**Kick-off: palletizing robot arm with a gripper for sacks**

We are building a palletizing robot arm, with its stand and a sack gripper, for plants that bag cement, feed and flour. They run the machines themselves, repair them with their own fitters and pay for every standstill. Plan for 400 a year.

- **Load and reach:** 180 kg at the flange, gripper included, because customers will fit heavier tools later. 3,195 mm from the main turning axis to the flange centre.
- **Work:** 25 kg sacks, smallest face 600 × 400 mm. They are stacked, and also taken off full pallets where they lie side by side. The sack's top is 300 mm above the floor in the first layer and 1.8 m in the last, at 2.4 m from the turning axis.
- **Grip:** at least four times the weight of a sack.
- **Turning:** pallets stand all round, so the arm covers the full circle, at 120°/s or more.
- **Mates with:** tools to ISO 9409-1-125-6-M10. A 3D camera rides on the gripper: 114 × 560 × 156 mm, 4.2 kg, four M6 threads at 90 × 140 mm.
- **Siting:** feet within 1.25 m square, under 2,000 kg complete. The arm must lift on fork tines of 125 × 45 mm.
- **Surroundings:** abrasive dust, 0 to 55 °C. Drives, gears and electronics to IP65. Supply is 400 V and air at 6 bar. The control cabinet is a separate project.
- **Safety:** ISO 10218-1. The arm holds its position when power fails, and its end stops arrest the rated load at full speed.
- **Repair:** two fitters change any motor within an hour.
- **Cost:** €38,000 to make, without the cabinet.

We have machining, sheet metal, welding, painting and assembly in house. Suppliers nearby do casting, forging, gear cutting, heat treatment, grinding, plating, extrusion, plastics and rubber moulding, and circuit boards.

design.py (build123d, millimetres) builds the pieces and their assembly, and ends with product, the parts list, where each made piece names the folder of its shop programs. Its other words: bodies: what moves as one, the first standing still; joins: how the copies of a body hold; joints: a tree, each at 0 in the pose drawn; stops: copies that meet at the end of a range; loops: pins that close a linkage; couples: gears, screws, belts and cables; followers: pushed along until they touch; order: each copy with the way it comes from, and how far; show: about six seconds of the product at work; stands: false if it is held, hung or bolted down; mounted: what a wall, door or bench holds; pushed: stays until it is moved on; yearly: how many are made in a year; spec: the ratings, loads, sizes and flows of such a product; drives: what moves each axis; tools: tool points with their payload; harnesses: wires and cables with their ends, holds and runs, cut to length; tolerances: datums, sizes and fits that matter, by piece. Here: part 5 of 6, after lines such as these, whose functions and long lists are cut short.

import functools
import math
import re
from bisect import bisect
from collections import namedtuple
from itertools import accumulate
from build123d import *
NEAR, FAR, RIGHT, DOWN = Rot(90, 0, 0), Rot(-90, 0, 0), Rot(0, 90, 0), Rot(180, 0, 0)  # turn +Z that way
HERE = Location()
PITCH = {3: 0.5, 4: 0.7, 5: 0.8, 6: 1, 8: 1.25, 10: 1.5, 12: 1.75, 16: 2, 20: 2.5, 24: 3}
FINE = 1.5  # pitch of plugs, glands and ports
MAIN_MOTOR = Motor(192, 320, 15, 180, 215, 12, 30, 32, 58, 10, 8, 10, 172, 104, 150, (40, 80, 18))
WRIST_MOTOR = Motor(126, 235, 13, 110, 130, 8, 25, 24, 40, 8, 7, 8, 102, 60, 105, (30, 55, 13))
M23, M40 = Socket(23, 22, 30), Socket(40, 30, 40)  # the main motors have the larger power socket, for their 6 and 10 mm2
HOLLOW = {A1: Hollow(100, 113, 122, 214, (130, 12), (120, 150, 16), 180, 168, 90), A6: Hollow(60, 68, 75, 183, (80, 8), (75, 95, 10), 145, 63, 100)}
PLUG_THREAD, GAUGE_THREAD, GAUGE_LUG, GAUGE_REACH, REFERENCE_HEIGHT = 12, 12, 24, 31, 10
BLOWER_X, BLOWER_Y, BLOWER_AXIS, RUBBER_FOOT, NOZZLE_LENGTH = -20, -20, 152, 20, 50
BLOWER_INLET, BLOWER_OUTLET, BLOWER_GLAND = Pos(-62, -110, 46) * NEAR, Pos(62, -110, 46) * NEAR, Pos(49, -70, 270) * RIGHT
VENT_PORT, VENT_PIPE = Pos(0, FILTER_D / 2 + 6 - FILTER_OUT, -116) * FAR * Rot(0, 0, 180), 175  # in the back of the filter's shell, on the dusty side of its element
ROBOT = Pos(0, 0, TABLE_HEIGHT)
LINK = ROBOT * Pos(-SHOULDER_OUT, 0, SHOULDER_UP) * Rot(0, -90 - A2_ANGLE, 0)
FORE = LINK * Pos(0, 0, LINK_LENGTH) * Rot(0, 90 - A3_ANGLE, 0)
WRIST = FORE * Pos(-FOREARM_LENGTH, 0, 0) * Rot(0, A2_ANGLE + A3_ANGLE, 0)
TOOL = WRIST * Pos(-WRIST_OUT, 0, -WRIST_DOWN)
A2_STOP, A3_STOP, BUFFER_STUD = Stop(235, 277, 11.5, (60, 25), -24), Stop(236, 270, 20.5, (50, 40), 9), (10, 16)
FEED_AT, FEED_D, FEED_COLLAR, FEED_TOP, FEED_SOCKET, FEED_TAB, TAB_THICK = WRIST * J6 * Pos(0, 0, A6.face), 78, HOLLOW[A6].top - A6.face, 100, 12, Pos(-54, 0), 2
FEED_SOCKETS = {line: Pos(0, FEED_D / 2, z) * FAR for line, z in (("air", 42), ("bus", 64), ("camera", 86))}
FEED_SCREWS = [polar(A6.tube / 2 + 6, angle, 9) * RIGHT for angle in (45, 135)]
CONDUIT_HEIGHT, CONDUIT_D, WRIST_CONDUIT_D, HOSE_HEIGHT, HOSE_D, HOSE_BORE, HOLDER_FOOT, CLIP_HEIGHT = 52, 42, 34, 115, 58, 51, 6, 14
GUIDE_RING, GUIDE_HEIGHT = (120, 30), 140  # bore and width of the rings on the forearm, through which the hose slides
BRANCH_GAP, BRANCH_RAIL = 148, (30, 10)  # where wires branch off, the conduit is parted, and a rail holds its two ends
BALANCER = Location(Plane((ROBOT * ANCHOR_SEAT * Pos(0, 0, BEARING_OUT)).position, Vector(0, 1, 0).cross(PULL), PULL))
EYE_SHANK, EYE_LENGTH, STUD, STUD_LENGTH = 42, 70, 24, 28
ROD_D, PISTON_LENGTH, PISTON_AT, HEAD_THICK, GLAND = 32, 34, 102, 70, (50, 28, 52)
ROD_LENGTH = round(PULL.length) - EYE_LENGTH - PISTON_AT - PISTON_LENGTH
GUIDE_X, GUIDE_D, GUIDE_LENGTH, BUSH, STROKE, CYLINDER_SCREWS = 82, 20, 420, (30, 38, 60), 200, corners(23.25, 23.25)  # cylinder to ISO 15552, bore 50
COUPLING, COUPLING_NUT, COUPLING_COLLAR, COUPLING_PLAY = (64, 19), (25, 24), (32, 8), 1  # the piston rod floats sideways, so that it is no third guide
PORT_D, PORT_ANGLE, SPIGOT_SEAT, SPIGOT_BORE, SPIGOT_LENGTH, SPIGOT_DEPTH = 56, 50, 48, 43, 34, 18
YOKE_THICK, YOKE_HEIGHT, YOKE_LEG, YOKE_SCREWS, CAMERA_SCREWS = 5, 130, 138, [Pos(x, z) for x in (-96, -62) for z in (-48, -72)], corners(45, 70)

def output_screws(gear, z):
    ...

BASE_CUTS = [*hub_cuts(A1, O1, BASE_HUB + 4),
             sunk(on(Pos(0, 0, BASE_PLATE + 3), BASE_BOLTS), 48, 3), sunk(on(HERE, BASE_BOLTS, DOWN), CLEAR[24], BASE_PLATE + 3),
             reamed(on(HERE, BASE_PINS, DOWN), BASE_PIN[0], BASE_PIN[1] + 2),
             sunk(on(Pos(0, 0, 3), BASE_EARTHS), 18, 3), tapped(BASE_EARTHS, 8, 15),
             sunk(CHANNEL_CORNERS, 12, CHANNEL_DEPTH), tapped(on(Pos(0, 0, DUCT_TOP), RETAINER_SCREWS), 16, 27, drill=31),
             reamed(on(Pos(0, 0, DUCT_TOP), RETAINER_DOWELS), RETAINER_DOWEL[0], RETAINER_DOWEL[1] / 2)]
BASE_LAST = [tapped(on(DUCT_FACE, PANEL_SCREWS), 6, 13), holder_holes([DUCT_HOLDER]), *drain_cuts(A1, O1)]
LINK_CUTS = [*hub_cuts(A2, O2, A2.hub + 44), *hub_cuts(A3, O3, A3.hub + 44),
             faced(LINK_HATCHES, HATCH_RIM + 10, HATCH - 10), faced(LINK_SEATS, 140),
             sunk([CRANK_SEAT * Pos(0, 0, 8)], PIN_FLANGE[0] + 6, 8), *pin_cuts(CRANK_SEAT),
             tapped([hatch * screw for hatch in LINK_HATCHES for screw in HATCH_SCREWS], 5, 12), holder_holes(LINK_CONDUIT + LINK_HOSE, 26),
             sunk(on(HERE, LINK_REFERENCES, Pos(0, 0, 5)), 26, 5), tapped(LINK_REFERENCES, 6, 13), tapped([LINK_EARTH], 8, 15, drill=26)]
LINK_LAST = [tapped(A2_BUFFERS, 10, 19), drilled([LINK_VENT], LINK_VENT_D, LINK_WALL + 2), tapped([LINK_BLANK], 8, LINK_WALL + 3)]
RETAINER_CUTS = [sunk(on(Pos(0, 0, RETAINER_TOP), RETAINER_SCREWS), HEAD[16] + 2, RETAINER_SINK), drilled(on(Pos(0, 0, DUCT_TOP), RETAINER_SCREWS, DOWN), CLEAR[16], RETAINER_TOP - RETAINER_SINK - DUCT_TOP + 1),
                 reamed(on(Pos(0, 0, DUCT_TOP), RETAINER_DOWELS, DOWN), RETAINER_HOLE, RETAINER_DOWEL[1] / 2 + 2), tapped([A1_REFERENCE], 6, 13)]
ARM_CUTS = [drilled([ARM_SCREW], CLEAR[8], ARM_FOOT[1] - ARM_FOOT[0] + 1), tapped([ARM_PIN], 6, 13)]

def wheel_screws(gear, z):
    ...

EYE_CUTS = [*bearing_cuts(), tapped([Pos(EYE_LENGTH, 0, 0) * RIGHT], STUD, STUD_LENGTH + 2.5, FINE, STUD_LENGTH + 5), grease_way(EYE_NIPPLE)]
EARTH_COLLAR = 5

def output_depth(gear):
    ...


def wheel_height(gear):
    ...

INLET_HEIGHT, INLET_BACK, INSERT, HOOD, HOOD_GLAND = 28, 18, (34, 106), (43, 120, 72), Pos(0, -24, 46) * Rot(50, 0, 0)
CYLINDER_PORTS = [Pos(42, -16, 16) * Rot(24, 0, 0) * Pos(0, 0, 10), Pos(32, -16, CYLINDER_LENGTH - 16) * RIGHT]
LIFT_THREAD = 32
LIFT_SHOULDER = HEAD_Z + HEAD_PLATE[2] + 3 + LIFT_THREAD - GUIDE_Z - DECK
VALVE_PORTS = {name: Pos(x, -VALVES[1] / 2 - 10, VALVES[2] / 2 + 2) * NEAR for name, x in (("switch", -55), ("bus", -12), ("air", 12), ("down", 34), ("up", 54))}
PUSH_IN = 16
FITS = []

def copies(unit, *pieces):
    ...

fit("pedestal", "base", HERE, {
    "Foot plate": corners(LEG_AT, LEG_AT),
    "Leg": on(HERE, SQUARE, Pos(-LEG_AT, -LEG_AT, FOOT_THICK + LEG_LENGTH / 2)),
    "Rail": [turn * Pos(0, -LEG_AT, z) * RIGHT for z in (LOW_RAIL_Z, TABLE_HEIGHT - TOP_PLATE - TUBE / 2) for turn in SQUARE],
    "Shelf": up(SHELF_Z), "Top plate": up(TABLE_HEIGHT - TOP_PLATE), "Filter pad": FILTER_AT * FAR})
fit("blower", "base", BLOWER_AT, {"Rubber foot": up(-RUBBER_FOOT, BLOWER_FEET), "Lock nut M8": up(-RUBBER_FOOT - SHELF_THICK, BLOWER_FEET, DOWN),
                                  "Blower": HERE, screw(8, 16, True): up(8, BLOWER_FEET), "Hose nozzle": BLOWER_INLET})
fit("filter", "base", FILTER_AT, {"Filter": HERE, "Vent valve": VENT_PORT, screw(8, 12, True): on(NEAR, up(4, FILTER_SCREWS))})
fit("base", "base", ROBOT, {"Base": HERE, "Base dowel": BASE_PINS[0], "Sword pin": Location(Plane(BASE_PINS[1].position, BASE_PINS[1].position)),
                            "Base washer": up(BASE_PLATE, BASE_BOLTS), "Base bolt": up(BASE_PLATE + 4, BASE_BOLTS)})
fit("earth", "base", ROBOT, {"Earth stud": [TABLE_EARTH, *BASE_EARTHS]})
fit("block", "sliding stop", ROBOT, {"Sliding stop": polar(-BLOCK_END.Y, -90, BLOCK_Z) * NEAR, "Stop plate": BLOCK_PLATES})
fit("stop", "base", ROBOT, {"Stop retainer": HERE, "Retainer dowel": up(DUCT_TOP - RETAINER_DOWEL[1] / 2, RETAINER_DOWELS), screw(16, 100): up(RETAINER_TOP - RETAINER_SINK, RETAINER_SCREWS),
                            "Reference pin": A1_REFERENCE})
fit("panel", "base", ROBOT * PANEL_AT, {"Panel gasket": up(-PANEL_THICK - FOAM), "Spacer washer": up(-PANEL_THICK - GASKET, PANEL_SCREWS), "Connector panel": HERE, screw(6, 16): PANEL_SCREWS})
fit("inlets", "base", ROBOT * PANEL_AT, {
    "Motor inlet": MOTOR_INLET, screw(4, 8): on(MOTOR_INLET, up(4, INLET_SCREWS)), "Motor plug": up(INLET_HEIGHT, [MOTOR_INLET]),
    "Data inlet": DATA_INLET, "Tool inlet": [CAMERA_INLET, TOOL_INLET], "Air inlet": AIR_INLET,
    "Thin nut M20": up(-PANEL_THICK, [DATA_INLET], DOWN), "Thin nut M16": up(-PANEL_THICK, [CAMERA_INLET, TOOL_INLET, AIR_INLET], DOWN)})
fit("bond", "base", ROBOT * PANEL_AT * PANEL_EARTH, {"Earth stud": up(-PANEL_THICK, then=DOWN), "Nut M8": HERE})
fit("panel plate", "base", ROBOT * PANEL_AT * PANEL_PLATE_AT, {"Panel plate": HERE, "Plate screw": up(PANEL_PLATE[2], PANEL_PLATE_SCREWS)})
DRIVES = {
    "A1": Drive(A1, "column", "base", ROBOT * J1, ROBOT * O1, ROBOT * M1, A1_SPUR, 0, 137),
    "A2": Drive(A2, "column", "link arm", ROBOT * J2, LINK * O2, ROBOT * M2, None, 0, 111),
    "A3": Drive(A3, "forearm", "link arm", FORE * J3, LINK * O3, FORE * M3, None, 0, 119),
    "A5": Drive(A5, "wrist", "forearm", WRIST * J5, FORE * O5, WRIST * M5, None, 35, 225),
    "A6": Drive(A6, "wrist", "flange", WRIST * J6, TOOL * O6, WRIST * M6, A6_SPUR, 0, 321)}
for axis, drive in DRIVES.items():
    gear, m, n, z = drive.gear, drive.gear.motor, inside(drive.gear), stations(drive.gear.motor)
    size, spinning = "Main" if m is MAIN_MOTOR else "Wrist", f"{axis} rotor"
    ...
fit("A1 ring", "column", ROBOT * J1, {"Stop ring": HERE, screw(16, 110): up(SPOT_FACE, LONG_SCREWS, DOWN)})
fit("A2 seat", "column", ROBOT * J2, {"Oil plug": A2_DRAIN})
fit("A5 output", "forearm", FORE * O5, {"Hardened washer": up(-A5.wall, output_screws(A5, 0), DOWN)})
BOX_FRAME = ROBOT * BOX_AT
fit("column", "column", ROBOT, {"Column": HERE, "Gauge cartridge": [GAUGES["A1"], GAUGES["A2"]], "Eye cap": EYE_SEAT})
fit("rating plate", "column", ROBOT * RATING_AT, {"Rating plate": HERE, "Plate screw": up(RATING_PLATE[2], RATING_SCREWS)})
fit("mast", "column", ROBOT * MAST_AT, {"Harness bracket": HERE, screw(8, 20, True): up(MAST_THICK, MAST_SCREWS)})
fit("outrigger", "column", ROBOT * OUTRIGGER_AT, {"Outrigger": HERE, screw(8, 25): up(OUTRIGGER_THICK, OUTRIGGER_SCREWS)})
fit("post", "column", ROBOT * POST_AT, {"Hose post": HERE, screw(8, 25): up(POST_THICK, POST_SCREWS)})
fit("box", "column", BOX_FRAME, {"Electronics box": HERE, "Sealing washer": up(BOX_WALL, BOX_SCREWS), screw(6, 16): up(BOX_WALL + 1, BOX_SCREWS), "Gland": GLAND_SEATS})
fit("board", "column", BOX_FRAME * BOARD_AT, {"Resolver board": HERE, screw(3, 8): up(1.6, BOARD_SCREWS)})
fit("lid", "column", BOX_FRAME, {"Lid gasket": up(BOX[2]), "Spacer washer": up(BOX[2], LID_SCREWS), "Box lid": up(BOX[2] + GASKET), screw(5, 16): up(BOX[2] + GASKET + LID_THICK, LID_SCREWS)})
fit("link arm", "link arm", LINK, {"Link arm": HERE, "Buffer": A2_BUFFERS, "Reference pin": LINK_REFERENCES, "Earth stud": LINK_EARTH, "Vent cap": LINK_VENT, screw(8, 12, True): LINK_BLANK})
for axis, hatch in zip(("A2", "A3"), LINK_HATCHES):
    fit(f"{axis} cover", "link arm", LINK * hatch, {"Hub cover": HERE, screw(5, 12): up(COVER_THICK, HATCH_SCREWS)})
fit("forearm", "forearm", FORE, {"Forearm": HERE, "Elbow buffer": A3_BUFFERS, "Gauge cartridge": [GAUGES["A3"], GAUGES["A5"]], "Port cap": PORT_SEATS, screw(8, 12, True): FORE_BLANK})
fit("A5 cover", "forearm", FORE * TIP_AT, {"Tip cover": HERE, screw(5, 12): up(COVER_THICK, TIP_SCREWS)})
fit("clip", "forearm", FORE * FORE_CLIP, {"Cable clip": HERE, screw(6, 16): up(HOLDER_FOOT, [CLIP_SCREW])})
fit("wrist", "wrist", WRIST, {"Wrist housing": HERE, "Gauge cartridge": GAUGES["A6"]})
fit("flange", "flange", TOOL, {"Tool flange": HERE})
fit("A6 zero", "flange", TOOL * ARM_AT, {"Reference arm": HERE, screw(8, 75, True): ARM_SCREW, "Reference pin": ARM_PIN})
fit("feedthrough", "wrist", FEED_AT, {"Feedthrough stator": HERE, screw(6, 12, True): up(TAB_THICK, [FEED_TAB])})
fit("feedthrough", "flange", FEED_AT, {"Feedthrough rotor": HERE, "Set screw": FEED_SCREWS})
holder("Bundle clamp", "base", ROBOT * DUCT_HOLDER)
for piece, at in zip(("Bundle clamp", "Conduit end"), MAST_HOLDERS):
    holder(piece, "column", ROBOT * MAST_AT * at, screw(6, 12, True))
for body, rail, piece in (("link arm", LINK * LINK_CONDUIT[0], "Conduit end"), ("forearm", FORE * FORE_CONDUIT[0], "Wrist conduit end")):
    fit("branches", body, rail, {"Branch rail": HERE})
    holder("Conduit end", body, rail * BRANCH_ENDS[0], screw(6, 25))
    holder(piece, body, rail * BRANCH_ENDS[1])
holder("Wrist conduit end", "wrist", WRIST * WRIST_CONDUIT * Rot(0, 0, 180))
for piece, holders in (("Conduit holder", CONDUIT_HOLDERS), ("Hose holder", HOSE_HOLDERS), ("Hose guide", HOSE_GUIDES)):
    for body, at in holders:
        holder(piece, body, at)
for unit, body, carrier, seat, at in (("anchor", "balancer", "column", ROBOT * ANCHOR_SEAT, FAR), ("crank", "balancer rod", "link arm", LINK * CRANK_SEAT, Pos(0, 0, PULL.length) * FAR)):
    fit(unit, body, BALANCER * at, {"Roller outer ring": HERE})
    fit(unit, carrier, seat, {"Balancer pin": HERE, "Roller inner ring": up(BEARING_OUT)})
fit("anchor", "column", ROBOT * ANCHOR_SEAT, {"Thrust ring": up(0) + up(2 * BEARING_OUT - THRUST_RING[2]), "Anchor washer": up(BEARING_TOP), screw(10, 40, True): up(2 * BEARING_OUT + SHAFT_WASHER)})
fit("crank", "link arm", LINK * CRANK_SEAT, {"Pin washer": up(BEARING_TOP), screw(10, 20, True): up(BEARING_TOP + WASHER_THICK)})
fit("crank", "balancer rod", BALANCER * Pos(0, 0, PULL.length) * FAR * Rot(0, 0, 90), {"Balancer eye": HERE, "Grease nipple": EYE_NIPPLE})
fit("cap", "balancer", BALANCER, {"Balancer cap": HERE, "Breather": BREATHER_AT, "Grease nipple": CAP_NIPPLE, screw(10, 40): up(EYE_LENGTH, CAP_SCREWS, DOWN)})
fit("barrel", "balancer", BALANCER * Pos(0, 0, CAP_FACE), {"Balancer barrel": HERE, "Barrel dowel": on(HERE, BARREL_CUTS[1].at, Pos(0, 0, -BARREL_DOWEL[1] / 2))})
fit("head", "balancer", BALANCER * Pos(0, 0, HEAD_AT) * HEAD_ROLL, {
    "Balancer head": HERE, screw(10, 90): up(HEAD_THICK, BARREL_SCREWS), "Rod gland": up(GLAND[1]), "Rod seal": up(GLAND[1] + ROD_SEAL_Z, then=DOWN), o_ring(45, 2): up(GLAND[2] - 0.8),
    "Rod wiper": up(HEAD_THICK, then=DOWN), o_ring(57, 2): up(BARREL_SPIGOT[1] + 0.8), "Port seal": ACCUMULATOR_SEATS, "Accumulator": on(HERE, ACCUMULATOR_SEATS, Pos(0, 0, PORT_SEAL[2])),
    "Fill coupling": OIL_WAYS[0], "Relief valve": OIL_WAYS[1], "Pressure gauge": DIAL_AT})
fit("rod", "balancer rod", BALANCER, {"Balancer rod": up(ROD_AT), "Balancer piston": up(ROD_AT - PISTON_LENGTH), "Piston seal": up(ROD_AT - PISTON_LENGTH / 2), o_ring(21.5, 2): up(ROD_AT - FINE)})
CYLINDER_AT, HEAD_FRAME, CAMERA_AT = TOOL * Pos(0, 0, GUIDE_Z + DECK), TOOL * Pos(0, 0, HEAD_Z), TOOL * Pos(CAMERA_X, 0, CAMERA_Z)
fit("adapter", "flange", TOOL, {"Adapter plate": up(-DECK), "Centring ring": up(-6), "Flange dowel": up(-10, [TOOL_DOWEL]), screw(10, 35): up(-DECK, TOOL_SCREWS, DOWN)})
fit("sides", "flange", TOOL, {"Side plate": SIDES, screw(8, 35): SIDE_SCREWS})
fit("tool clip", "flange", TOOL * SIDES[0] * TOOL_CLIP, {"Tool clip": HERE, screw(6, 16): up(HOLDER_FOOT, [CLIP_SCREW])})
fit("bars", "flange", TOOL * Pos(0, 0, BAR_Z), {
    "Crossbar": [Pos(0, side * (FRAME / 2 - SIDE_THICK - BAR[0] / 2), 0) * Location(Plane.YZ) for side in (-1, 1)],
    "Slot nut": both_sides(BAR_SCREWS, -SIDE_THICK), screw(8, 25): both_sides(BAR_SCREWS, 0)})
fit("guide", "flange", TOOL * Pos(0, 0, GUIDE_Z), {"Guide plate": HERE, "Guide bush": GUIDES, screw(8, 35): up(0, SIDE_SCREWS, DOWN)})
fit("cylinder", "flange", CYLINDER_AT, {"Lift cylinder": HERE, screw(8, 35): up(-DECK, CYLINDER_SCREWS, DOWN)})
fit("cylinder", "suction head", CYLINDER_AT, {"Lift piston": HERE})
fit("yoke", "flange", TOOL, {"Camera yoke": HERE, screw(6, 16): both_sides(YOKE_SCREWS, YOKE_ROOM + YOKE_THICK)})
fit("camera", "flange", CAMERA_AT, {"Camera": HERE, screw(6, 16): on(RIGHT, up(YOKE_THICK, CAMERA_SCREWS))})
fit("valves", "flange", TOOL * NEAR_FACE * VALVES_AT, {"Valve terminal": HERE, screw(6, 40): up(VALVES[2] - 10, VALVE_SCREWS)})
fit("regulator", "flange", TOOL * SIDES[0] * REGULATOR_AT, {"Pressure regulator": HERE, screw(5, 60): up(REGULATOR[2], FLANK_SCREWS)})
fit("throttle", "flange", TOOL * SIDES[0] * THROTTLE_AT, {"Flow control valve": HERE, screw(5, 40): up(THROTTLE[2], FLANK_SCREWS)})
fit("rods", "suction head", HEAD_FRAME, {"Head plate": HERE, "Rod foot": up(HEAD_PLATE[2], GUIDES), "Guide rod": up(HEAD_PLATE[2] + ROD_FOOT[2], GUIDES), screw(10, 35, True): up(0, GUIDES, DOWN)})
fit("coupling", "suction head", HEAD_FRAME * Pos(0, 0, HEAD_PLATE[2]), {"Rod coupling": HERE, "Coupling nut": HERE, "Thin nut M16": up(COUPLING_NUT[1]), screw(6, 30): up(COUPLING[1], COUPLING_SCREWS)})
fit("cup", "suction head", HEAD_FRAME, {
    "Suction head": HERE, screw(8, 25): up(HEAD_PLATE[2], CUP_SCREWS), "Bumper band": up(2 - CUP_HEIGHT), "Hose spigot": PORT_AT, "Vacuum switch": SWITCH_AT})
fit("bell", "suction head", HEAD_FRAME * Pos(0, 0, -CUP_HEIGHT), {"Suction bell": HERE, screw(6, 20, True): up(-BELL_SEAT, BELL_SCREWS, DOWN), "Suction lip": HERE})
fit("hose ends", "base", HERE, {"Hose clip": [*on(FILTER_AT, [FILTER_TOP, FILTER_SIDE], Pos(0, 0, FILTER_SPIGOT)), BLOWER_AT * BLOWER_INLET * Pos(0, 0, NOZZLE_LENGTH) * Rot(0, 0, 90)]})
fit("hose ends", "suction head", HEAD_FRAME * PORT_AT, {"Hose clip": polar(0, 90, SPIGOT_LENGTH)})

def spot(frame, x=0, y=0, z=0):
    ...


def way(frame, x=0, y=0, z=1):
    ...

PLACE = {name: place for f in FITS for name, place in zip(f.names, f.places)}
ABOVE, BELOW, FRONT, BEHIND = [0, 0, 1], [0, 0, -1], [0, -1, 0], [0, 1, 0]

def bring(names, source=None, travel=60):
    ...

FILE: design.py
def axially(names, travel=40, sign=1):
    """Each copy comes along its own axis."""
    steps = {}
    for name in names:
        steps.setdefault(tuple(way(PLACE[name], z=sign)), []).append(name)
    return [{"put": put_in, "from": list(source), "travel": travel} for source, put_in in steps.items()]


def screws(unit):
    names = copies(unit, "Screw")
    return axially(names, int(re.search(r"x(\d+)", names[0])[1]) + 10)


def screwed(unit, piece, travel=40):
    return axially(copies(unit, piece), travel) + screws(unit)


def aside(name, steps, source, travel):
    return [{"group": name, "steps": steps}, *bring(f"@{name}", source, travel)]


def holders_on(piece, *numbers):
    return [step for k in numbers for step in screwed(f"{piece}-{k}", piece)]


def reducer_steps(axis):
    drive = DRIVES[axis]
    steps = bring(copies(f"{axis} reducer")) + axially(copies(f"{axis} case", "Seal"), 150) + axially(copies(f"{axis} output", "Seal"), sign=-1)
    if drive.spur:
        length = HOLLOW[drive.gear].top + 10
        steps += aside(f"{axis} tube", bring(f"{axis} guard tube-1") + axially(copies(f"{axis} tube", "Seal"), length), way(drive.case, z=-1), length)
        steps += screwed(f"{axis} wheel", axis, 90) + axially(copies(f"{axis} bearing"), 60)
    return aside(f"{axis} reducer", steps, way(drive.case, z=-1), 160) + axially(copies(f"{axis} ring", "Stop"), 90, -1) + screws(f"{axis} case") + axially(copies(f"{axis} tube", f"{axis} tube"))


def motor_steps(axis):
    unit = f"{axis} shaft"
    steps = bring(copies(f"{axis} motor")) + axially(copies(f"{axis} seat", "Seal"), 80, -1) + axially(copies(unit, "Main", "Wrist"), 15)
    steps += [step for name in copies(unit, axis) for step in bring(name, way(DRIVES[axis].motor, z=-1), 70)] + screws(unit)
    plugs = copies(f"{axis} seat", "Oil")
    beside_motor = [{"put": [name], "path": [[0, -20, 0], [0, 0, side * 150]]} for name, side in zip(plugs, (1, -1))]
    return aside(f"{axis} motor", steps, way(DRIVES[axis].motor), 350) + screws(f"{axis} seat") + (beside_motor if axis == "A5" else axially(plugs, 20))


def eye_steps(piece, unit, fittings, source):
    return aside(f"{unit} eye", bring(piece) + bring(copies(unit, "Roller"), BEHIND) + axially(fittings, 10), source, 40)


ALONG, BACK, RAILS = way(BALANCER), way(BALANCER, z=-1), copies("pedestal", "Rail")
ORDER = [
    *bring(copies("pedestal", "Foot")), *bring(copies("pedestal", "Leg"), ABOVE), *(step for name in [*RAILS[:4], "Shelf-1", *RAILS[4:]] for step in bring(name, ABOVE, 700)),
    *bring("Top plate-1", ABOVE), *bring("Filter pad-1", FRONT), *axially(copies("base", "Base dowel", "Sword")),
    *aside("turntable", [
        *bring("Column-1"), *reducer_steps("A1"), *screws("A1 ring"),
        *aside("base", [*bring("Base-1"), *axially(copies("stop", "Retainer")),
                        *aside("block", bring("Sliding stop-1") + axially(copies("block", "Stop"), sign=-1), ABOVE, 40), *screwed("stop", "Stop", 90), *axially(copies("stop", "Reference")),
                        *holders_on("Bundle clamp", 1)], BELOW, 120),
        *screws("A1 output")], ABOVE, 60),
    *axially(copies("base", "Base washer")), *axially(copies("base", "Base bolt"), 80), *axially(copies("earth"), 20),
    *axially(copies("column", "Gauge", "Eye")), *axially(["Rating plate-1"]), *axially(copies("rating plate", "Plate")),
    *reducer_steps("A2"), *aside("link arm", bring("Link arm-1") + axially(copies("link arm", "Buffer", "Reference", "Earth", "Vent", "Screw"), 25), BEHIND, 120), *screws("A2 output"), *screwed("A2 cover", "Hub"),
    *aside("forearm", bring("Forearm-1") + axially(copies("forearm", "Elbow", "Gauge", "Port", "Screw"), 35) + reducer_steps("A3"), FRONT, 120), *screws("A3 output"), *screwed("A3 cover", "Hub"),
    *aside("wrist", [*bring("Wrist housing-1"), *axially(copies("wrist", "Gauge")), *reducer_steps("A6"), *bring("Tool flange-1", BELOW), *screws("A6 output"),
                     *aside("reference arm", bring("Reference arm-1") + axially(copies("A6 zero", "Reference pin")), [-1, 0, 0], 60), *screws("A6 zero"), *reducer_steps("A5"),
                     *bring(copies("feedthrough", "Feedthrough"), ABOVE), *axially(copies("feedthrough", "Set"), 12), *screws("feedthrough")], FRONT, 150),
    *screwed("A5 output", "Hardened", 90), *screwed("A5 cover", "Tip"),
    *screwed("outrigger", "Outrigger"), *(step for axis in DRIVES for step in motor_steps(axis)),
    *aside("mast", bring("Harness bracket-1") + holders_on("Bundle clamp", 2) + holders_on("Conduit end", 1), ABOVE, 100), *screws("mast"),
    *axially(["Branch rail-1"]), *holders_on("Conduit end", 2, 3), *axially(["Branch rail-2"]), *holders_on("Conduit end", 4), *holders_on("Wrist conduit end", 1, 2),
    *holders_on("Conduit holder", 1, 2), *screwed("clip", "Cable"), *holders_on("Hose holder", 1, 2), *holders_on("Hose guide", 1, 2),
    *screwed("post", "Hose post"),
    *axially(["Balancer pin-1", "Balancer pin-2"], 80), *axially(["Thrust ring-1"], 60),
    *aside("balancer", [
        *bring("Balancer barrel-1"), *axially(copies("barrel", "Barrel")),
        *aside("piston", bring("Balancer rod-1") + bring(copies("rod", "Seal"), BACK) + bring("Balancer piston-1", BACK) + bring("Piston seal-1", BACK), ALONG, 300),
        *aside("head", [*bring("Balancer head-1"), *bring(copies("head", "Seal ring 45"), BACK), *aside("gland", bring("Rod gland-1") + bring("Rod seal-1", BACK), BACK, 60),
                        *bring(copies("head", "Seal ring 57"), BACK), *bring("Rod wiper-1", ALONG), *axially(copies("head", "Port")),
                        *axially(copies("head", "Relief", "Fill", "Pressure", "Accumulator"))], ALONG, 210),
        *screws("head"), *eye_steps("Balancer cap-1", "anchor", copies("cap", "Breather", "Grease"), BACK), *screws("cap"),
        *eye_steps("Balancer eye-1", "crank", copies("crank", "Grease"), ALONG)], BEHIND, 55),
    *axially(["Thrust ring-2"]), *screwed("anchor", "Anchor washer"), *screwed("crank", "Pin washer"),
    *axially(["Electronics box-1"]), *screwed("box", "Sealing", 90), *axially(copies("box", "Gland"), 15), *screwed("board", "Resolver", 90),
    *aside("frame", [*bring("Adapter plate-1"), *bring("Side plate-1", BELOW), *screwed("tool clip", "Tool"), *bring("Side plate-2", BELOW), *screws("sides"),
                     *axially(copies("adapter", "Centring", "Flange"))], BELOW, 90),
    *screws("adapter"),
    *(step for k in (0, 1) for step in aside(f"crossbar {k + 1}", bring(f"Crossbar-{k + 1}") + bring(copies("bars", "Slot")[4 * k:4 * k + 4], [1, 0, 0], 600), [1, 0, 0], 620)),
    *screws("bars"),
    *aside("slide", [
        *bring("Guide plate-1"), *axially(copies("guide", "Guide bush")), *bring(copies("cylinder", "Lift"), ABOVE, 380), *screws("cylinder"), *bring(copies("coupling", "Thin"), BELOW),
        *bring(copies("coupling", "Rod", "Coupling"), BELOW), *bring(copies("rods", "Guide"), BELOW, 120),  # the rods stand in their bushes before their screws are tightened
        *aside("head plate", bring("Head plate-1") + axially(copies("rods", "Rod")), BELOW, 60), *screws("rods"), *screws("coupling")], BELOW, 340),
    *screws("guide"),
    *aside("cup", [*bring("Suction head-1"), *bring("Bumper band-1", BELOW), *axially(["Hose spigot-1"]), *bring("Suction bell-1", BELOW), *screws("bell"), *bring("Suction lip-1", BELOW)], BELOW, 40),
    *screws("cup"), *axially(copies("cup", "Vacuum")),
    *aside("camera", bring("Camera yoke-1") + bring("Camera-1", [-1, 0, 0]) + screws("camera"), [-1, 0, 0], 90), *screws("yoke"), *screwed("valves", "Valve"),
    *screwed("regulator", "Pressure"), *screwed("throttle", "Flow"),
    *axially(copies("blower", "Rubber")), *axially(copies("blower", "Lock")),
    {"put": ["Blower-1"], "path": [[0, 0, 210], [0, -800, 0]]}, {"put": copies("blower", "Screw"), "path": [[0, 0, 350], [0, -700, 0]]},
    {"put": ["Hose nozzle-1"], "path": [[0, -19, 0], [-120, 0, 0], [0, 0, 300], [0, -700, 0]]},
    *bring("Filter-1", FRONT), *screws("filter"), {"put": ["Vent valve-1"], "path": [[0, 200, 0], [0, 0, -20], [-700, 0, 0]]}, *axially(copies("hose ends")),
    *aside("panel", [*bring("Connector panel-1"), *screwed("inlets", "Motor inlet"), *axially(copies("inlets", "Data", "Tool", "Air")), *axially(copies("inlets", "Thin")),
                     *axially(copies("bond", "Earth")), *axially(copies("bond", "Nut")), *axially(["Panel plate-1"]), *axially(copies("panel plate", "Plate")),
                     *bring("Panel gasket-1", BEHIND), *bring(copies("panel", "Spacer"), BEHIND)], FRONT, 200),
    *screws("panel"), *axially(["Motor plug-1"]),
    *axially(["Lid gasket-1"]), *axially(copies("lid", "Spacer")), *screwed("lid", "Box")]

ORANGE, BLACK, STAND, ZINC, ALUMINIUM = "#e2401c paint", "#17181c paint", "#2b323c paint", "zinc steel", "aluminium"
MADE = {
    ("mild steel S235", STAND): ["Foot plate", "Leg", "Rail", "Shelf", "Filter pad"],
    ("structural steel S355", STAND): ["Top plate"],
    ("mild steel S235", BLACK): ["Sliding stop", "Connector panel", "Outrigger", "Harness bracket", "Branch rail"],
    ("mild steel S235", ZINC): ["Hose post"],
    ("ductile iron", BLACK): ["Base", "Stop retainer"],
    ("ductile iron", ORANGE): ["Column", "Stop ring", "Link arm"],
    ("aluminium A356", ORANGE): ["Forearm", "Wrist housing"],  # the foundry tempers them to T6; their process sheets have no step for it
    ("aluminium A356", BLACK): ["Electronics box"],
    ("aluminium A356", ALUMINIUM): ["Suction bell"],
    ("aluminium 5052-H32", ORANGE): ["Hub cover", "Tip cover"],
    ("aluminium 5052-H32", BLACK): ["Box lid"],
    ("aluminium 5052-H32", ALUMINIUM): ["Camera yoke", "Rating plate", "Panel plate"],
    ("aluminium 6061-T6", ALUMINIUM): ["Adapter plate", "Side plate", "Head plate", "Suction head", "Hose spigot", "Centring ring", "Reference arm"],
    ("aluminium 6061-T6", "black anodised aluminium"): ["Guide plate", "Rod foot"],
    ("aluminium 6063-T6", ALUMINIUM): ["Crossbar"],
    ("case-hardening steel 16MnCr5", "steel"): ["A1 wheel", "A6 wheel", "A1 pinion", "A6 pinion"],
    ("alloy steel 42CrMo4", "blackened steel"): ["Tool flange", "Balancer pin"],
    ("alloy steel 42CrMo4", "chrome"): ["Balancer rod"],
    ("alloy steel 42CrMo4", BLACK): ["Balancer cap", "Balancer eye"],
    ("structural steel S355", BLACK): ["Stop plate", "Balancer barrel", "Balancer head"],
    ("structural steel S355", "chrome"): ["A1 guard tube", "A6 guard tube"],
    ("free-cutting steel 11SMnPb30", ZINC): ["Reference pin", "Pin washer", "Anchor washer", "A1 shaft washer", "A6 shaft washer"],
    ("hardened shaft steel", "steel"): ["Guide rod"],
    ("phosphor bronze", "bronze"): ["Rod gland", "Balancer piston", "Guide bush"],
    ("acetal (POM)", "black plastic"): ["Thrust ring"],
    ("foam", "black rubber"): ["Panel gasket", "Lid gasket"],  # closed-cell NBR
    ("FR4", "green plastic"): ["Resolver board"]}
PIECES = {piece: {"folder": piece.lower().replace(" ", "_"), "material": material, "finish": finish} for (material, finish), names in MADE.items() for piece in names}


def thread(d, at, length, male=False, pitch=0):
    return {"male": male, "d": d, "pitch": pitch or PITCH[d], "from": spot(at), "to": spot(at, z=-length)}


def buy(piece, name, grams, finish="steel", material="steel", **more):
    PIECES[piece] = {"bought": name, "grams": grams, "finish": finish, "material": material, **more}


for piece, threads in {
        "Balancer rod": [thread(STUD, at, STUD_LENGTH, True, FINE) for at in (HERE, Pos(0, 0, ROD_LENGTH) * DOWN)], "Balancer piston": [thread(STUD, DOWN, PISTON_LENGTH - 2 * FINE, pitch=FINE)],
        "Reference pin": [thread(6, HERE, 11, True)],
        **{piece: [thread(cut.d, at, cut.depth, pitch=cut.pitch) for cut in cuts if cut.kind == "tap" for at in cut.at]
           for piece, cuts in (("Base", BASE_CUTS + BASE_LAST), ("Link arm", LINK_CUTS + LINK_LAST), ("Stop retainer", RETAINER_CUTS), ("Reference arm", ARM_CUTS), ("Balancer eye", EYE_CUTS))}}.items():
    PIECES[piece]["threads"] = threads
for f in FITS:
    if f.piece.startswith("Screw"):
        PIECES[f.piece] = {"bought": f"ISO4762 {f.piece.split()[1]}"}
    if f.piece.startswith("Seal ring"):
        PIECES[f.piece] = {"bought": f.piece.replace("Seal ring", "ORING"), "material": "rubber FKM"}
PIECES.update({piece: {"bought": name} for piece, name in {
    "Base bolt": "ISO4017 M24x65", "Base washer": "ISO7089 M24", "Barrel dowel": "ISO2338 6x16", "Retainer dowel": "ISO2338 16x40", "Plate screw": "ISO7380 M4x8", "Flange dowel": "ISO2338 10x20",
    "Lock nut M8": "ISO7040 M8", "Nut M8": "ISO4032 M8", "Thin nut M16": "ISO4035 M16x1.5", "Thin nut M20": "ISO4035 M20x1.5", "Spacer washer": "ISO7089 M6"}.items()})

# Motors, named by rated power, torque at standstill and top speed: lasting and peak torque in N m, and the grams of housing, stator, rotor, brake and one bearing
MOTORS = {"Main": (MAIN_MOTOR, "AC servo motor 6.5 kW 400 V 36 N m 5000 rpm, with resolver and 24 V brake 60 N m", 36, 108, (6500, 11500, 6500, 2800, 370)),
          "Wrist": (WRIST_MOTOR, "AC servo motor 2.3 kW 400 V 11 N m 6000 rpm, with resolver and 24 V brake 13 N m", 11, 35, (2900, 4600, 2400, 1100, 120))}
for size, (m, name, _, _, grams) in MOTORS.items():
    buy(f"{size} motor housing", name, grams[0], BLACK, "aluminium")
    buy(f"{size} motor stator", name, grams[1], "copper")
    buy(f"{size} motor rotor", name, grams[2], threads=[thread(m.end_screw, Pos(0, 0, -m.shaft_length) * DOWN, 25)])
    for part, weight in (("brake", grams[3]), ("bearing", grams[4]), ("resolver", 180), ("socket", 90)):
        buy(f"{size} motor {part}", name, weight)
    buy(f"{size} motor seal", name, 15, "black rubber", "rubber FKM")
buy("Main power socket", MOTORS["Main"][1], 260)

# Reducers: lasting and peak torque in N m, and the grams of case, carrier, input gear, one disc, one crank, one bearing and the seal
REDUCERS = {"A1": ("hollow cycloidal reducer RV-500C 37.34:1", 4900, 12250, (42000, 56000, 1800, 16000, 2100, 2200, 110)),
            "A2": ("cycloidal reducer RV-700N 240:1", 7000, 17500, (18500, 42500, 480, 13800, 2900, 2100, 85)),
            "A3": ("cycloidal reducer RV-500N 220:1", 4900, 12250, (10800, 21500, 480, 7000, 1550, 1100, 55)),
            "A5": ("cycloidal reducer RV-125N 121:1", 1225, 3060, (3700, 5300, 270, 1650, 330, 340, 30)),
            "A6": ("hollow cycloidal reducer RV-50C 32.54:1", 490, 1225, (4200, 5700, 1000, 1500, 230, 400, 30))}
for axis, (name, _, _, grams) in REDUCERS.items():
    gear = DRIVES[axis].gear
    buy(f"{axis} reducer case", name, grams[0], ORANGE)
    buy(f"{axis} reducer carrier", name, grams[1], threads=[thread(gear.out_screws[0], at * DOWN, output_depth(gear)) for at in output_screws(gear, 0)])
    buy(f"{axis} input gear", name, grams[2], threads=[thread(6, at, 14) for at in wheel_screws(gear, wheel_height(gear)) if gear.tube])
    for part, weight in zip(("cycloid disc", "crankshaft", "main bearing"), grams[3:]):
        buy(f"{axis} {part}", name, weight)
    buy(f"{axis} output seal", name, grams[6], "black rubber", "rubber FKM")
for axis, name, grams in (("A1", "deep groove ball bearing 61824, 120x150x16", 650), ("A6", "deep groove ball bearing 61815, 75x95x10", 150)):
    buy(f"{axis} centre bearing", REDUCERS[axis][0], grams)
    buy(f"{axis} wheel bearing", name, grams)

buy("Main key", "parallel key DIN 6885 A 10x8x40", 24)
buy("Wrist key", "parallel key DIN 6885 A 8x7x28", 12)
buy("Base dowel", "locating pin DIN 6321 B 20, round", 60)
buy("Sword pin", "locating pin DIN 6321 C 20, flat-sided", 42)
buy("Set screw", "cup point set screw DIN 916 M5x6, with thread lock", 0.6, "blackened steel", threads=[thread(5, HERE, 6, True)])
buy("A1 tube seal", "radial shaft seal 110x130x12", 80, "black rubber", "rubber FKM")
buy("A6 tube seal", "radial shaft seal 65x80x8", 25, "black rubber", "rubber FKM")

buy("Piston seal", "hydraulic piston seal, polyurethane U-ring 56x46x7", 6, "blue plastic", "TPU")
buy("Rod seal", "hydraulic rod seal, polyurethane U-ring 32x40x6", 3, "blue plastic", "TPU")
buy("Sealing washer", "bonded seal 6.7x11x1, steel with an NBR lip", 0.4, ZINC)
buy("Hardened washer", "hardened washer DIN 6340, 13x35x5", 32, "blackened steel")
buy("Fill coupling", "hydraulic test and fill coupling 400 bar, taper thread M12x1.5, with cap", 65, ZINC, threads=[thread(PLUG_THREAD, HERE, 10, True, FINE)])
buy("Grease nipple", "grease nipple DIN 71412 A M6", 3, ZINC, threads=[thread(6, HERE, 5.5, True)])
buy("Earth stud", "earthing stud M8 with collar and nut", 20, "brass", "brass", threads=[thread(8, HERE, 12, True)])
buy("Oil plug", "magnetic taper screw plug DIN 906 M12x1.5", 7, threads=[thread(PLUG_THREAD, HERE, 10, True, FINE)])
for piece, stop, grams in (("Buffer", A2_STOP, 150), ("Elbow buffer", A3_STOP, 140)):
    buy(piece, "polyurethane stop buffer {}x{}, 92 Shore A, with stud M10".format(*stop.buffer), grams, "black rubber", "TPU", threads=[thread(BUFFER_STUD[0], HERE, BUFFER_STUD[1], True)])
buy("Gauge cartridge", "gauge cartridge M12 with sprung pin and cap", 50, "blackened steel", threads=[thread(GAUGE_THREAD, HERE, 20, True)])
buy("Eye cap", "push-in sealing cap 48", 10, "black rubber", "rubber NBR")
buy("Vent cap", "push-in sealing cap 25", 5, "black rubber", "rubber NBR")
buy("Port cap", "push-in sealing cap 90", 25, "black rubber", "rubber NBR")
ROLLER_BEARING = "sealed spherical roller bearing BS2-2206-2RS, 30x62x25, C 66 kN, C0 60 kN"  # at 27 kN and 15 swings of 50 deg a minute it lasts 79,000 h
buy("Roller outer ring", ROLLER_BEARING, 150)
buy("Roller inner ring", ROLLER_BEARING, 190)
buy("Accumulator", "diaphragm accumulator 1 l 250 bar, charged with nitrogen to 115 bar", 3000, BLACK, threads=[thread(18, HERE, 14, True, FINE)])
buy("Port seal", "bonded seal 18.7x26x1.5, steel with an NBR lip", 2.5, ZINC)
buy("Rod wiper", "hydraulic rod wiper 32x42x7, polyurethane in a steel case", 9, "blue plastic", "TPU")
buy("Pressure gauge", "glycerine-filled pressure gauge 40, 0 to 315 bar, taper thread M12x1.5", 110, threads=[thread(PLUG_THREAD, HERE, 10, True, FINE)])
buy("Relief valve", "leak-free hydraulic safety valve, sealed at 250 bar, taper thread M12x1.5", 45, ZINC, threads=[thread(PLUG_THREAD, HERE, 10, True, FINE)])
buy("Breather", "sintered bronze breather filter, taper thread M10x1", 12, "bronze", "brass", threads=[thread(10, HERE, 7, True, 1)])
buy("Conduit holder", "hinged conduit clamp, size 36", 70, "black plastic", "PA6-GF30")
buy("Hose holder", "hinged hose clamp 58 on a stem", 260, ALUMINIUM, "aluminium")
buy("Hose guide", f"hose guide ring {GUIDE_RING[0]} with bell mouths, on a stem", 220, "black plastic", "PA6")
buy("Cable clip", "cable clamp 13", 5, "black plastic", "PA6")
buy("Tool clip", "cable clamp 15", 5, "black plastic", "PA6")
buy("Bundle clamp", "hinged cable clamp 25, rubber-lined", 60, "black plastic", "PA6-GF30")
buy("Conduit end", "hinged conduit end clamp, size 36, with a rubber strain relief 24", 90, "black plastic", "PA6-GF30")
buy("Wrist conduit end", "hinged conduit end clamp, size 29, with a rubber strain relief 20", 75, "black plastic", "PA6-GF30")
buy("Motor inlet", "heavy-duty connector, bulkhead housing 24B with six modules, 40 A 690 V", 460, "grey paint", "aluminium")
buy("Motor plug", "heavy-duty connector, hood 24B with six modules, 40 A 690 V", 630, "#3a3d42 paint", "aluminium")
buy("Gland", "EMC cable gland M16x1.5 for 4.5 to 10, nickel-plated brass, with a contact spring for the screen", 22, "nickel", "brass", threads=[thread(16, HERE, 8, True, FINE)])
buy("Data inlet", "panel socket M23, 12 pins", 60, threads=[thread(20, HERE, INLET_BACK, True, FINE)])
buy("Tool inlet", "panel socket M12, 8 pins", 25, threads=[thread(16, HERE, INLET_BACK, True, FINE)])
buy("Air inlet", "reducing bulkhead push-in fitting, 12 mm to 8 mm hose", 30, threads=[thread(16, HERE, INLET_BACK, True, FINE)])
FEEDTHROUGH = "rotary feedthrough IP65: slip ring for Ethernet and 8 x 2 A, with one air passage for 8 mm hose"
buy("Feedthrough stator", FEEDTHROUGH, 620, "black anodised aluminium", "aluminium")
buy("Feedthrough rotor", FEEDTHROUGH, 480, threads=[thread(5, at, 6) for at in FEED_SCREWS])
buy("Rubber foot", "rubber mount 40x20, stud and thread M8", 70, "black rubber", "rubber NR", threads=[thread(8, HERE, 20, True), thread(8, Pos(0, 0, RUBBER_FOOT), 12)])
buy("Blower", "side channel blower 400 V 2.2 kW, 210 m3/h, -25 kPa, with relief valve", 27000, "#1c2c66 paint", "aluminium",
    threads=[thread(PORT_D, BLOWER_INLET, 24, pitch=2)])
buy("Hose nozzle", "threaded hose nozzle 51", 230, ALUMINIUM, "aluminium", threads=[thread(PORT_D, HERE, 18, True, 2)])
buy("Hose clip", "worm-drive hose clip DIN 3017 40-60, on the cuff of the hose", 45, ZINC)
buy("Filter", "vacuum inlet filter with bracket, spigots 51 and a second inlet", 4200, "#2c3038 paint", threads=[thread(PORT_D, VENT_PORT, 24, pitch=2)])
buy("Lift cylinder", "pneumatic cylinder ISO 15552, bore 50, stroke 200, 6 bar, with extended rod", 1900, ALUMINIUM, "aluminium", threads=[thread(8, at * DOWN, 18) for at in CYLINDER_SCREWS])
buy("Lift piston", "pneumatic cylinder ISO 15552, bore 50, stroke 200, 6 bar, with extended rod", 1150, "chrome", threads=[thread(16, Pos(0, 0, LIFT_SHOULDER), LIFT_THREAD, True, FINE)])
FLOATING = "floating flange coupling for a piston rod M16x1.5, with 1 mm of side play"
buy("Rod coupling", FLOATING, 350, "blackened steel")
buy("Coupling nut", FLOATING, 70, "blackened steel", threads=[thread(16, Pos(0, 0, COUPLING_NUT[1]), COUPLING_NUT[1], pitch=FINE)])
buy("Slot nut", "T-slot nut M8, slot 8", 12, ZINC, threads=[thread(8, Pos(0, 0, -1), 10)])
buy("Camera", "structured-light 3D camera 24 V 50 W", 4200, "#1d2330 paint", "aluminium", threads=[thread(6, RIGHT * at, 14) for at in CAMERA_SCREWS])
buy("Valve terminal", "valve terminal 24 V with IO-Link, 5/3 valve and input", 650, "#c8cbc4 plastic", "aluminium")
buy("Pressure regulator", "miniature pressure regulator 0.5 to 7 bar with return flow, push-in 6 mm", 210, "#a9aca4 paint", "aluminium")
buy("Flow control valve", "one-way flow control valve with two push-in elbows 6 mm", 120, ALUMINIUM, "aluminium")
buy("Vacuum switch", "vacuum switch 24 V, M10x1", 60, "black plastic", threads=[thread(10, HERE, 12, True, 1)])
buy("Vent valve", "solenoid vent valve for vacuum, DN 50, 24 V 30 W, normally shut, with pipe and strainer", 2300, "#2c3038 paint", "aluminium", threads=[thread(PORT_D, HERE, 18, True, 2)])
buy("Bumper band", "self-adhesive polyurethane bumper strip 45x4, 360 long", 75, "#9c3c44 plastic", "TPU")
buy("Suction lip", "oval sealing skirt for sack grippers, 360 x 200", 260, "#23283a rubber", "rubber NR")


def hinge(name, parent, child, frame, **more):
    return {"name": name, "type": "hinge", "on": parent, "moves": child, "at": spot(frame), "axis": way(frame), **more}


EFFICIENCY = 0.85


def whole_ratio(drive):
    return drive.gear.ratio * (drive.spur.wheel / drive.spur.pinion if drive.spur else 1)


def rating(axis):
    """What motor and gearing give at the joint, within the reducer's own limits."""
    drive = DRIVES[axis]
    motor = MOTORS["Main" if drive.gear.motor is MAIN_MOTOR else "Wrist"][2:4]
    return {word: min(round(EFFICIENCY * whole_ratio(drive) * torque, -1), limit) for word, torque, limit in zip(("rated", "peak"), motor, REDUCERS[axis][1:3])}


def gearing(axis):
    drive, pair = DRIVES[axis], [f"{axis} input gear-1", f"{axis} crankshaft-1"]
    sense = 1 if axis in ("A2", "A6") else -1
    if not drive.spur:
        return [{"follows": f"{axis} rotor", "drive": axis, "ratio": sense * drive.gear.ratio, "between": pair, "unit": True}]
    return [{"follows": f"{axis} input", "drive": axis, "ratio": sense * drive.gear.ratio, "between": pair, "unit": True},
            {"follows": f"{axis} rotor", "drive": f"{axis} input", "ratio": -drive.spur.wheel / drive.spur.pinion, "between": [f"{axis} pinion-1", f"{axis} wheel-1"]}]


def level(a1, a2, a3, a6, lift, seconds):
    """A move with the flange kept level."""
    return {"move": {"A1": a1, "A2": a2, "A3": a3, "A5": -a2 - a3, "A6": a6, "lift": lift}, "seconds": seconds}


WELDS = [*((f"Leg-{k}", other) for k in range(1, 5) for other in (f"Foot plate-{k}", "Top plate-1")),  # MAG fillets
         *((f"Rail-{k + 1}", f"Leg-{(k + end) % 4 + 1}") for k in range(8) for end in (0, 1)),
         ("Rail-2", "Shelf-1"), ("Rail-4", "Shelf-1"), *((f"Rail-{k}", "Top plate-1") for k in range(5, 9)), ("Filter pad-1", "Rail-5"), *((name, "Sliding stop-1") for name in copies("block", "Stop"))]
PRESSED = [("A1 guard tube-1", "A1 reducer carrier-1"), ("A6 guard tube-1", "A6 reducer carrier-1"), ("A1 tube seal-1", "Column-1"), ("A6 tube seal-1", "Wrist housing-1"),
           ("Rod gland-1", "Balancer head-1"), ("Eye cap-1", "Column-1"), ("Flange dowel-1", "Adapter plate-1"),
           ("Motor plug-1", "Motor inlet-1"),  # two levers latch the hood
           ("Roller outer ring-1", "Balancer cap-1"), ("Roller outer ring-2", "Balancer eye-1"), ("Balancer pin-1", "Column-1"), ("Balancer pin-2", "Link arm-1"), ("Rod wiper-1", "Balancer head-1"),
           *(pair for k in (1, 2) for pair in ((f"Roller inner ring-{k}", f"Balancer pin-{k}"), (f"Barrel dowel-{k}", "Balancer barrel-1"))),
           ("A1 wheel bearing-1", "A1 input gear-1"), ("A6 wheel bearing-1", "A6 input gear-1"), ("Vent cap-1", "Link arm-1"),
           *(pair for k in (1, 2) for pair in ((f"Guide bush-{k}", "Guide plate-1"), (f"Port cap-{k}", "Forearm-1"), (f"Retainer dowel-{k}", "Base-1"))),
           ("Base dowel-1", "Top plate-1"), ("Sword pin-1", "Top plate-1")]
GLUED = [("Hose spigot-1", "Suction head-1"), ("Bumper band-1", "Suction head-1"), ("Suction lip-1", "Suction bell-1"),
         ("Balancer piston-1", "Balancer rod-1"), ("Balancer eye-1", "Balancer rod-1")]  # the last two are threads, locked with adhesive
SPIGOTS = ["Filter-1", "Filter-1", "Hose nozzle-1", "Hose spigot-1"]

# Electrics. The cabinet, left out, holds the drives, the brake outputs and the two-channel stop circuit, which cuts the drives and drops the brakes.
#   Drives, 400 V, through the motor inlet and loose fine-stranded wires to each motor. A main motor takes 22 A at its rated torque and 68 A at its peak, a wrist motor
#   10 and 32 A. MOTOR_AMPS is what the rated torque of each joint takes (18, 21, 17, 10 and 7 A), and each drive's overload cut-out is set there.
#   Among fifteen loaded wires and at 55 C their 6, 10, 6, 2.5 and 1.5 mm2 in ETFE bear 22, 30, 22, 13 and 9 A; the bundle then reaches 71 C, so its air hose is of PA12.
#   Motor inlet: pins 1 to 16 on four modules of 4 x 40 A (one for each main motor, one for the earth of arm and panel), 17 to 24 on one of 8 x 16 A
#   (both wrist motors), and 25 to 36 on one of 12 x 10 A (the brakes).
#   Brakes, 24 V: 1.2 A for a main motor, 0.8 A for a wrist motor, on two more wires to the same plug.
#   Resolver board, 24 V 0.2 A and RS-485: through the data inlet. One cable to each motor carries its resolver and its temperature sensor.
#   Each screen ends all round in its gland; the box's threads and screw seats are left bare, and bond it to the board and to the column.
#   Camera, 24 V 2 A and Ethernet: through the upper tool inlet. Valve terminal, 24 V 0.8 A and IO-Link: through the lower one.
#   Both, and the air, plug into a rotary feedthrough on the wrist, whose leads go down through A6.
#   The valve terminal reads the vacuum switch, and feeds the lift cylinder from the air inlet at 6 bar: down through the regulator, which sets
#   the force on the sack, and up through the flow control valve.
#   Blower, 400 V 4.6 A: a feed of its own, behind a motor breaker in the cabinet. It runs on after a stop, and the vent valve, 24 V 1.3 A, stays shut.
#   Earth: a lead of its own to the base, a strap on to the pedestal, a wire each to the connector panel and the link arm, and a core to each motor, whose bare seat bonds its housing.


def end(copy, by, frame, out=0, **more):
    return {"on": copy, "by": by, "at": spot(frame, z=out), "out": way(frame), **more}


def hold(copy, height):
    return {"by": copy, "at": spot(PLACE[copy], z=height), "along": way(PLACE[copy], 1, 0, 0)}


def motor_end(axis, k):
    socket = copies(f"{axis} motor", "Main power socket", "Main motor socket", "Wrist motor socket")[k]
    size = M40 if socket.startswith("Main power") else M23
    return end(socket, f"M{size.thread} {(6, 12)[k]}", PLACE[socket] * Pos(0, 0, size.out) * RIGHT, size.reach, keyed="insert and length of branch")


def inlet_end(copy, by, **more):
    return end("Connector panel-1", by, PLACE[copy] * DOWN, INLET_BACK, drawn=copy, **more)


def gland(k):
    return {"by": f"Gland-{k}", "at": spot(PLACE[f"Gland-{k}"], z=9), "along": way(PLACE[f"Gland-{k}"])}


def board_end(k):
    return {"board": "Resolver board-1", "ref": f"J{k}", "out": way(BOX_FRAME, 0, 1, 0), "fitted_in_place": True, "keyed": "each cable has its gland in line with its socket"}


def via(frame, *points):
    return [spot(frame, *p) for p in points]


def lasting_amps(axis):
    drive = DRIVES[axis]
    size = "Main" if drive.gear.motor is MAIN_MOTOR else "Wrist"
    return math.ceil(rating(axis)["rated"] / (EFFICIENCY * whole_ratio(drive)) / MOTORS[size][2] * {"Main": 22, "Wrist": 10}[size])


MOTOR_AMPS = {axis: lasting_amps(axis) for axis in DRIVES}
MOTOR_WIRES = {"A1": (6, 1, 25), "A2": (10, 5, 27), "A3": (6, 9, 29), "A5": (2.5, 17, 31), "A6": (1.5, 21, 33)}  # mm2, and the first pin of motor and brake
BOARD_SOCKET, BOARD_LEAD = {"A1": 1, "A2": 2, "A3": 3, "A5": 4, "A6": 5, "data": 6}, 58
RESOLVER_CORES = [("EXC_P_{}", "red"), ("EXC_N_{}", "blue"), ("SIN_P_{}", "green"), ("SIN_N_{}", "yellow"), ("COS_P_{}", "grey"), ("COS_N_{}", "pink"), ("TEMP_{}", "white"), ("GND", "brown")]
DATA_CORES = [("+24V", "red", 0.2), ("GND", "blue", 0.2), ("BUS_A", "green", 0.05), ("BUS_B", "yellow", 0.05)]


def motor_wires(axis):
    (area, pin, brake_pin), amps = MOTOR_WIRES[axis], MOTOR_AMPS[axis]
    brake = 1.2 if DRIVES[axis].gear.motor is MAIN_MOTOR else 0.8
    wires = [(f"{axis} U", pin, area, "black", amps), (f"{axis} V", pin + 1, area, "brown", amps), ("PE", pin + 3, area, "green-yellow", 0),
             (f"{axis} brake+", brake_pin, 0.5, "white", brake), (f"{axis} brake-", brake_pin + 1, 0.5, "blue", brake), (f"{axis} W", pin + 2, area, "grey", amps)]
    return [[net, f"power.{inlet}", f"{axis} power.{k + 1}", f"{mm2} mm2 {colour} ETFE flex 600 V", current] for k, (net, inlet, mm2, colour, current) in enumerate(wires)]


def covered(cover, *route):
    return {"via": list(route), "cover": cover}


def resolver_cable(axis):
    return {"kind": "8x0.25 screened twisted-pair robot cable", "d": 6.8, "from": f"J{BOARD_SOCKET[axis]}", "to": f"{axis} resolver",
            "cores": [[net.format(axis), str(k + 1), str(k + 1), colour, 0.05] for k, (net, colour) in enumerate(RESOLVER_CORES)]}


def lead(name, kind, d, first, second, *route, holds=None, **more):
    """A harness of one ready-made cable or hose."""
    return {"name": name, "ends": {"a": first, "b": second}, "holds": holds or {}, "runs": [["a", *route, "b"]], "cables": [{"kind": kind, "d": d, "from": "a", "to": "b", **more}]}


def column_resolver(axis, *route):
    k = BOARD_SOCKET[axis]
    return {"name": f"{axis} resolver cable", "after": "Filter-1", "ends": {f"{axis} resolver": motor_end(axis, 1), f"J{k}": board_end(k)}, "holds": {"gland": gland(k)},
            "runs": [[f"{axis} resolver", *route, "gland", BOARD_LEAD, f"J{k}"]], "cables": [resolver_cable(axis)]}


def valve_end(port, by):
    return end("Valve terminal-1", by, PLACE["Valve terminal-1"] * VALVE_PORTS[port])


def flank_end(copy, port):
    return end(copy, "fitting", PLACE[copy] * port, PUSH_IN)


def cylinder_end(k):
    return end("Lift cylinder-1", "fitting", CYLINDER_AT * CYLINDER_PORTS[k], 12)


def lift_hose(name, first, second, length, *points):
    return lead(name, "blue PU hose 6x4", 6, first, second, length, *via(TOOL, *points))


def hose_end(k):
    return end(SPIGOTS[k - 1], "fitting", PLACE[f"Hose clip-{k}"], drawn=f"Hose clip-{k}", fitted_in_place=True)


def earth_end(k, out):
    stud = PLACE[f"Earth stud-{k}"]
    return {"on": f"Earth stud-{k}", "by": "ring M8", "at": spot(stud, z=EARTH_COLLAR), "out": out, "row": way(stud)}


def earth_lead(name, first, second, *route):
    return {"name": name, "ends": {"a": first, "b": second}, "runs": [["a", *route, "b"]], "wires": [["PE", "a.1", "b.1", "16 mm2 green-yellow", 0]]}


def floor_end(x):
    """A feed goes on from here to the cabinet."""
    return {"by": "open", "at": [x, -585, 250], "out": [0.25, 0, 0.97]}


TOOL_LINES = {"camera": ("M12 8", {"kind": "screened hybrid torsion robot cable for the camera", "d": 7, "amps": 2}), "bus": ("M12 8", {"kind": "IO-Link torsion robot cable", "d": 5.5, "amps": 0.8}),
              "air": ("fitting", {"kind": "blue PA12 hose 8x6", "d": 8})}
# The bundle hangs free from the gooseneck, through the hollow of A1, and bends once toward the panel; it lies on nothing, and is drawn in and out from above.
# Its clamps are closed with A1 in the middle of its range. The 600 on the axis then twist by 310 deg/m at most: the motor wires bear 745, and the cables are rated for 360.
A1_DROP = via(ROBOT, (0, -185, 125), (0, -135, 70), (0, -75, 48), (0, -15, 90), (0, 0, 200), (0, 0, 450))
CLAMPS = {"duct": "Bundle clamp-1", "mast": "Bundle clamp-2", "neck": "Conduit end-1", "outrigger": "Conduit holder-1", "shoulder": "Conduit end-2", "link": "Conduit end-3",
          "elbow": "Conduit holder-2", "forearm": "Conduit end-4", "waist": "Wrist conduit end-1", "wrist": "Wrist conduit end-2"}
CONDUIT, TO_A6, TO_A5 = "conduit 36", via(WRIST, (-370, 160, -40), (-320, 100, 70), (-225, 40, 60)), via(WRIST, (-370, 165, -35), (-320, 100, 80), (-225, 10, 75))
ARM_HARNESS = {
    "name": "Arm", "after": "Filter-1",
    "ends": {"power": inlet_end("Motor inlet-1", "heavy-duty 36", amps=40), "data": inlet_end("Data inlet-1", "M23 12"), "camera in": inlet_end("Tool inlet-1", "M12 8"),
             "bus in": inlet_end("Tool inlet-2", "M12 8"), "air in": end("Air inlet-1", "fitting", PLACE["Air inlet-1"] * DOWN, INLET_BACK),
             **{f"{axis} power": motor_end(axis, 0) for axis in DRIVES}, **{f"{axis} resolver": motor_end(axis, 1) for axis in ("A3", "A5", "A6")},
             **{f"J{k}": board_end(k) for k in (3, 4, 5, 6)},
             **{line: end("Feedthrough stator-1", plug, FEED_AT * FEED_SOCKETS[line], FEED_SOCKET, keyed="coding") for line, (plug, _) in TOOL_LINES.items()},
             "bond": earth_end(4, [1, 0, 0]), "earth": earth_end(5, ABOVE)},
    "holds": {**{name: hold(copy, CONDUIT_HEIGHT) for name, copy in CLAMPS.items()}, **{f"g{k}": gland(k) for k in (3, 4, 5, 6)},
              "clip": {**hold("Cable clip-1", CLIP_HEIGHT), "along": FRONT},
              "tail": {"at": spot(ROBOT, 335, -105, 665), "along": [0.7, 0.7, 0]}},
    "runs": [covered("sleeve", "power", 221, "duct"), *([name, length, "duct"] for name, length in (("data", 232), ("camera in", 223), ("bus in", 232), ("air in", 252))),
             covered("braid", "duct", 900, *A1_DROP, "mast"), covered("sleeve", "mast", 168, "neck"),
             covered("sleeve", "mast", 540, *via(ROBOT, (15, 0, 745), (48, 5, 715), (55, 40, 610), (75, 84, 520), (140, 88, 490), (190, 92, 530)), "A1 power"),
             covered("sleeve", "mast", 480, *via(ROBOT, (-15, -15, 755), (-50, -35, 725), (-65, -50, 660), (-90, -95, 618), (-140, -150, 630), (-205, -215, 648)), "A2 power"),
             ["mast", 800, *via(ROBOT, (8, -25, 755), (30, -90, 720), (90, -138, 650), (250, -138, 640), (350, -70, 680), (385, 10, 680)), "g6", BOARD_LEAD, "J6"],
             covered("braid", "neck", 550, *via(ROBOT, (50, 20, 775), (35, -60, 745), (80, -136, 690), (240, -140, 665)), "tail"),
             *(["tail", length, f"g{k}", BOARD_LEAD, f"J{k}"] for k, length in ((3, 165), (4, 180), (5, 200))),
             covered(CONDUIT, "neck", 800, *via(ROBOT, (200, 115, 800), (300, 200, 780), (345, 320, 700), (310, 390, 570), (200, 398, 500)), "outrigger",
                     900, *via(ROBOT, (-100, 403, 480), (-290, 385, 620), (-380, 355, 820)), "shoulder"),
             covered("sleeve", "shoulder", BRANCH_GAP + 1, "link"), ["shoulder", 190, *via(LINK, (-30, 340, 400), (10, 310, 400)), "earth"],
             covered(CONDUIT, "link", 514, "elbow", 1090, *via(FORE, (-20, 350, -100), (-90, 330, 110), (-300, 240, 130)), "forearm"),
             covered("sleeve", "forearm", BRANCH_GAP + 1, "waist"), covered("sleeve", "forearm", 665, *via(FORE, (-680, 168, 80), (-630, 160, 130), (-420, 140, 140), (-260, 120, 195)), "clip"),
             covered("conduit 29", "waist", 785, *via(WRIST, (250, 180, 48), (0, 215, -20)), "wrist"),
             covered("sleeve", "clip", 400, *via(FORE, (-195, -75, 190), (-170, -120, 60)), "A3 power"), ["clip", 475, *via(FORE, (-205, -75, 180), (-160, -125, 10)), "A3 resolver"],
             covered("sleeve", "wrist", 605, *TO_A6, spot(WRIST, -205, -50, 20), "A6 power"), ["wrist", 565, *TO_A6, spot(WRIST, -205, -10, 20), "A6 resolver"],
             covered("sleeve", "wrist", 675, *TO_A5, spot(WRIST, -165, -100, 60), "A5 power"), ["wrist", 665, *TO_A5, spot(WRIST, -165, -130, 60), "A5 resolver"],
             *(["wrist", length, *via(WRIST, (-375, 165, -75), (-375, 245, -30), (-310, 235, z), (-280, 150, z)), line] for line, z, length in (("air", -6, 485), ("bus", 16, 455), ("camera", 38, 470))),
             ["power", 160, *via(ROBOT, (5, -375, 85), (-30, -395, 70)), "bond"]],
    "wires": [*(wire for axis in DRIVES for wire in motor_wires(axis)), *(["PE", f"power.{pin}", f"{name}.1", "4 mm2 green-yellow ETFE flex", 0] for pin, name in ((13, "earth"), (14, "bond")))],
    "cables": [*map(resolver_cable, ("A3", "A5", "A6")),
               {"kind": "4x0.25 screened twisted-pair torsion robot cable", "d": 5.7, "from": "data", "to": "J6",
                "cores": [[net, str(k + 1), str(k + 1), colour, amps] for k, (net, colour, amps) in enumerate(DATA_CORES)]},
               *({**cable, "from": f"{line} in", "to": line} for line, (_, cable) in TOOL_LINES.items())]}
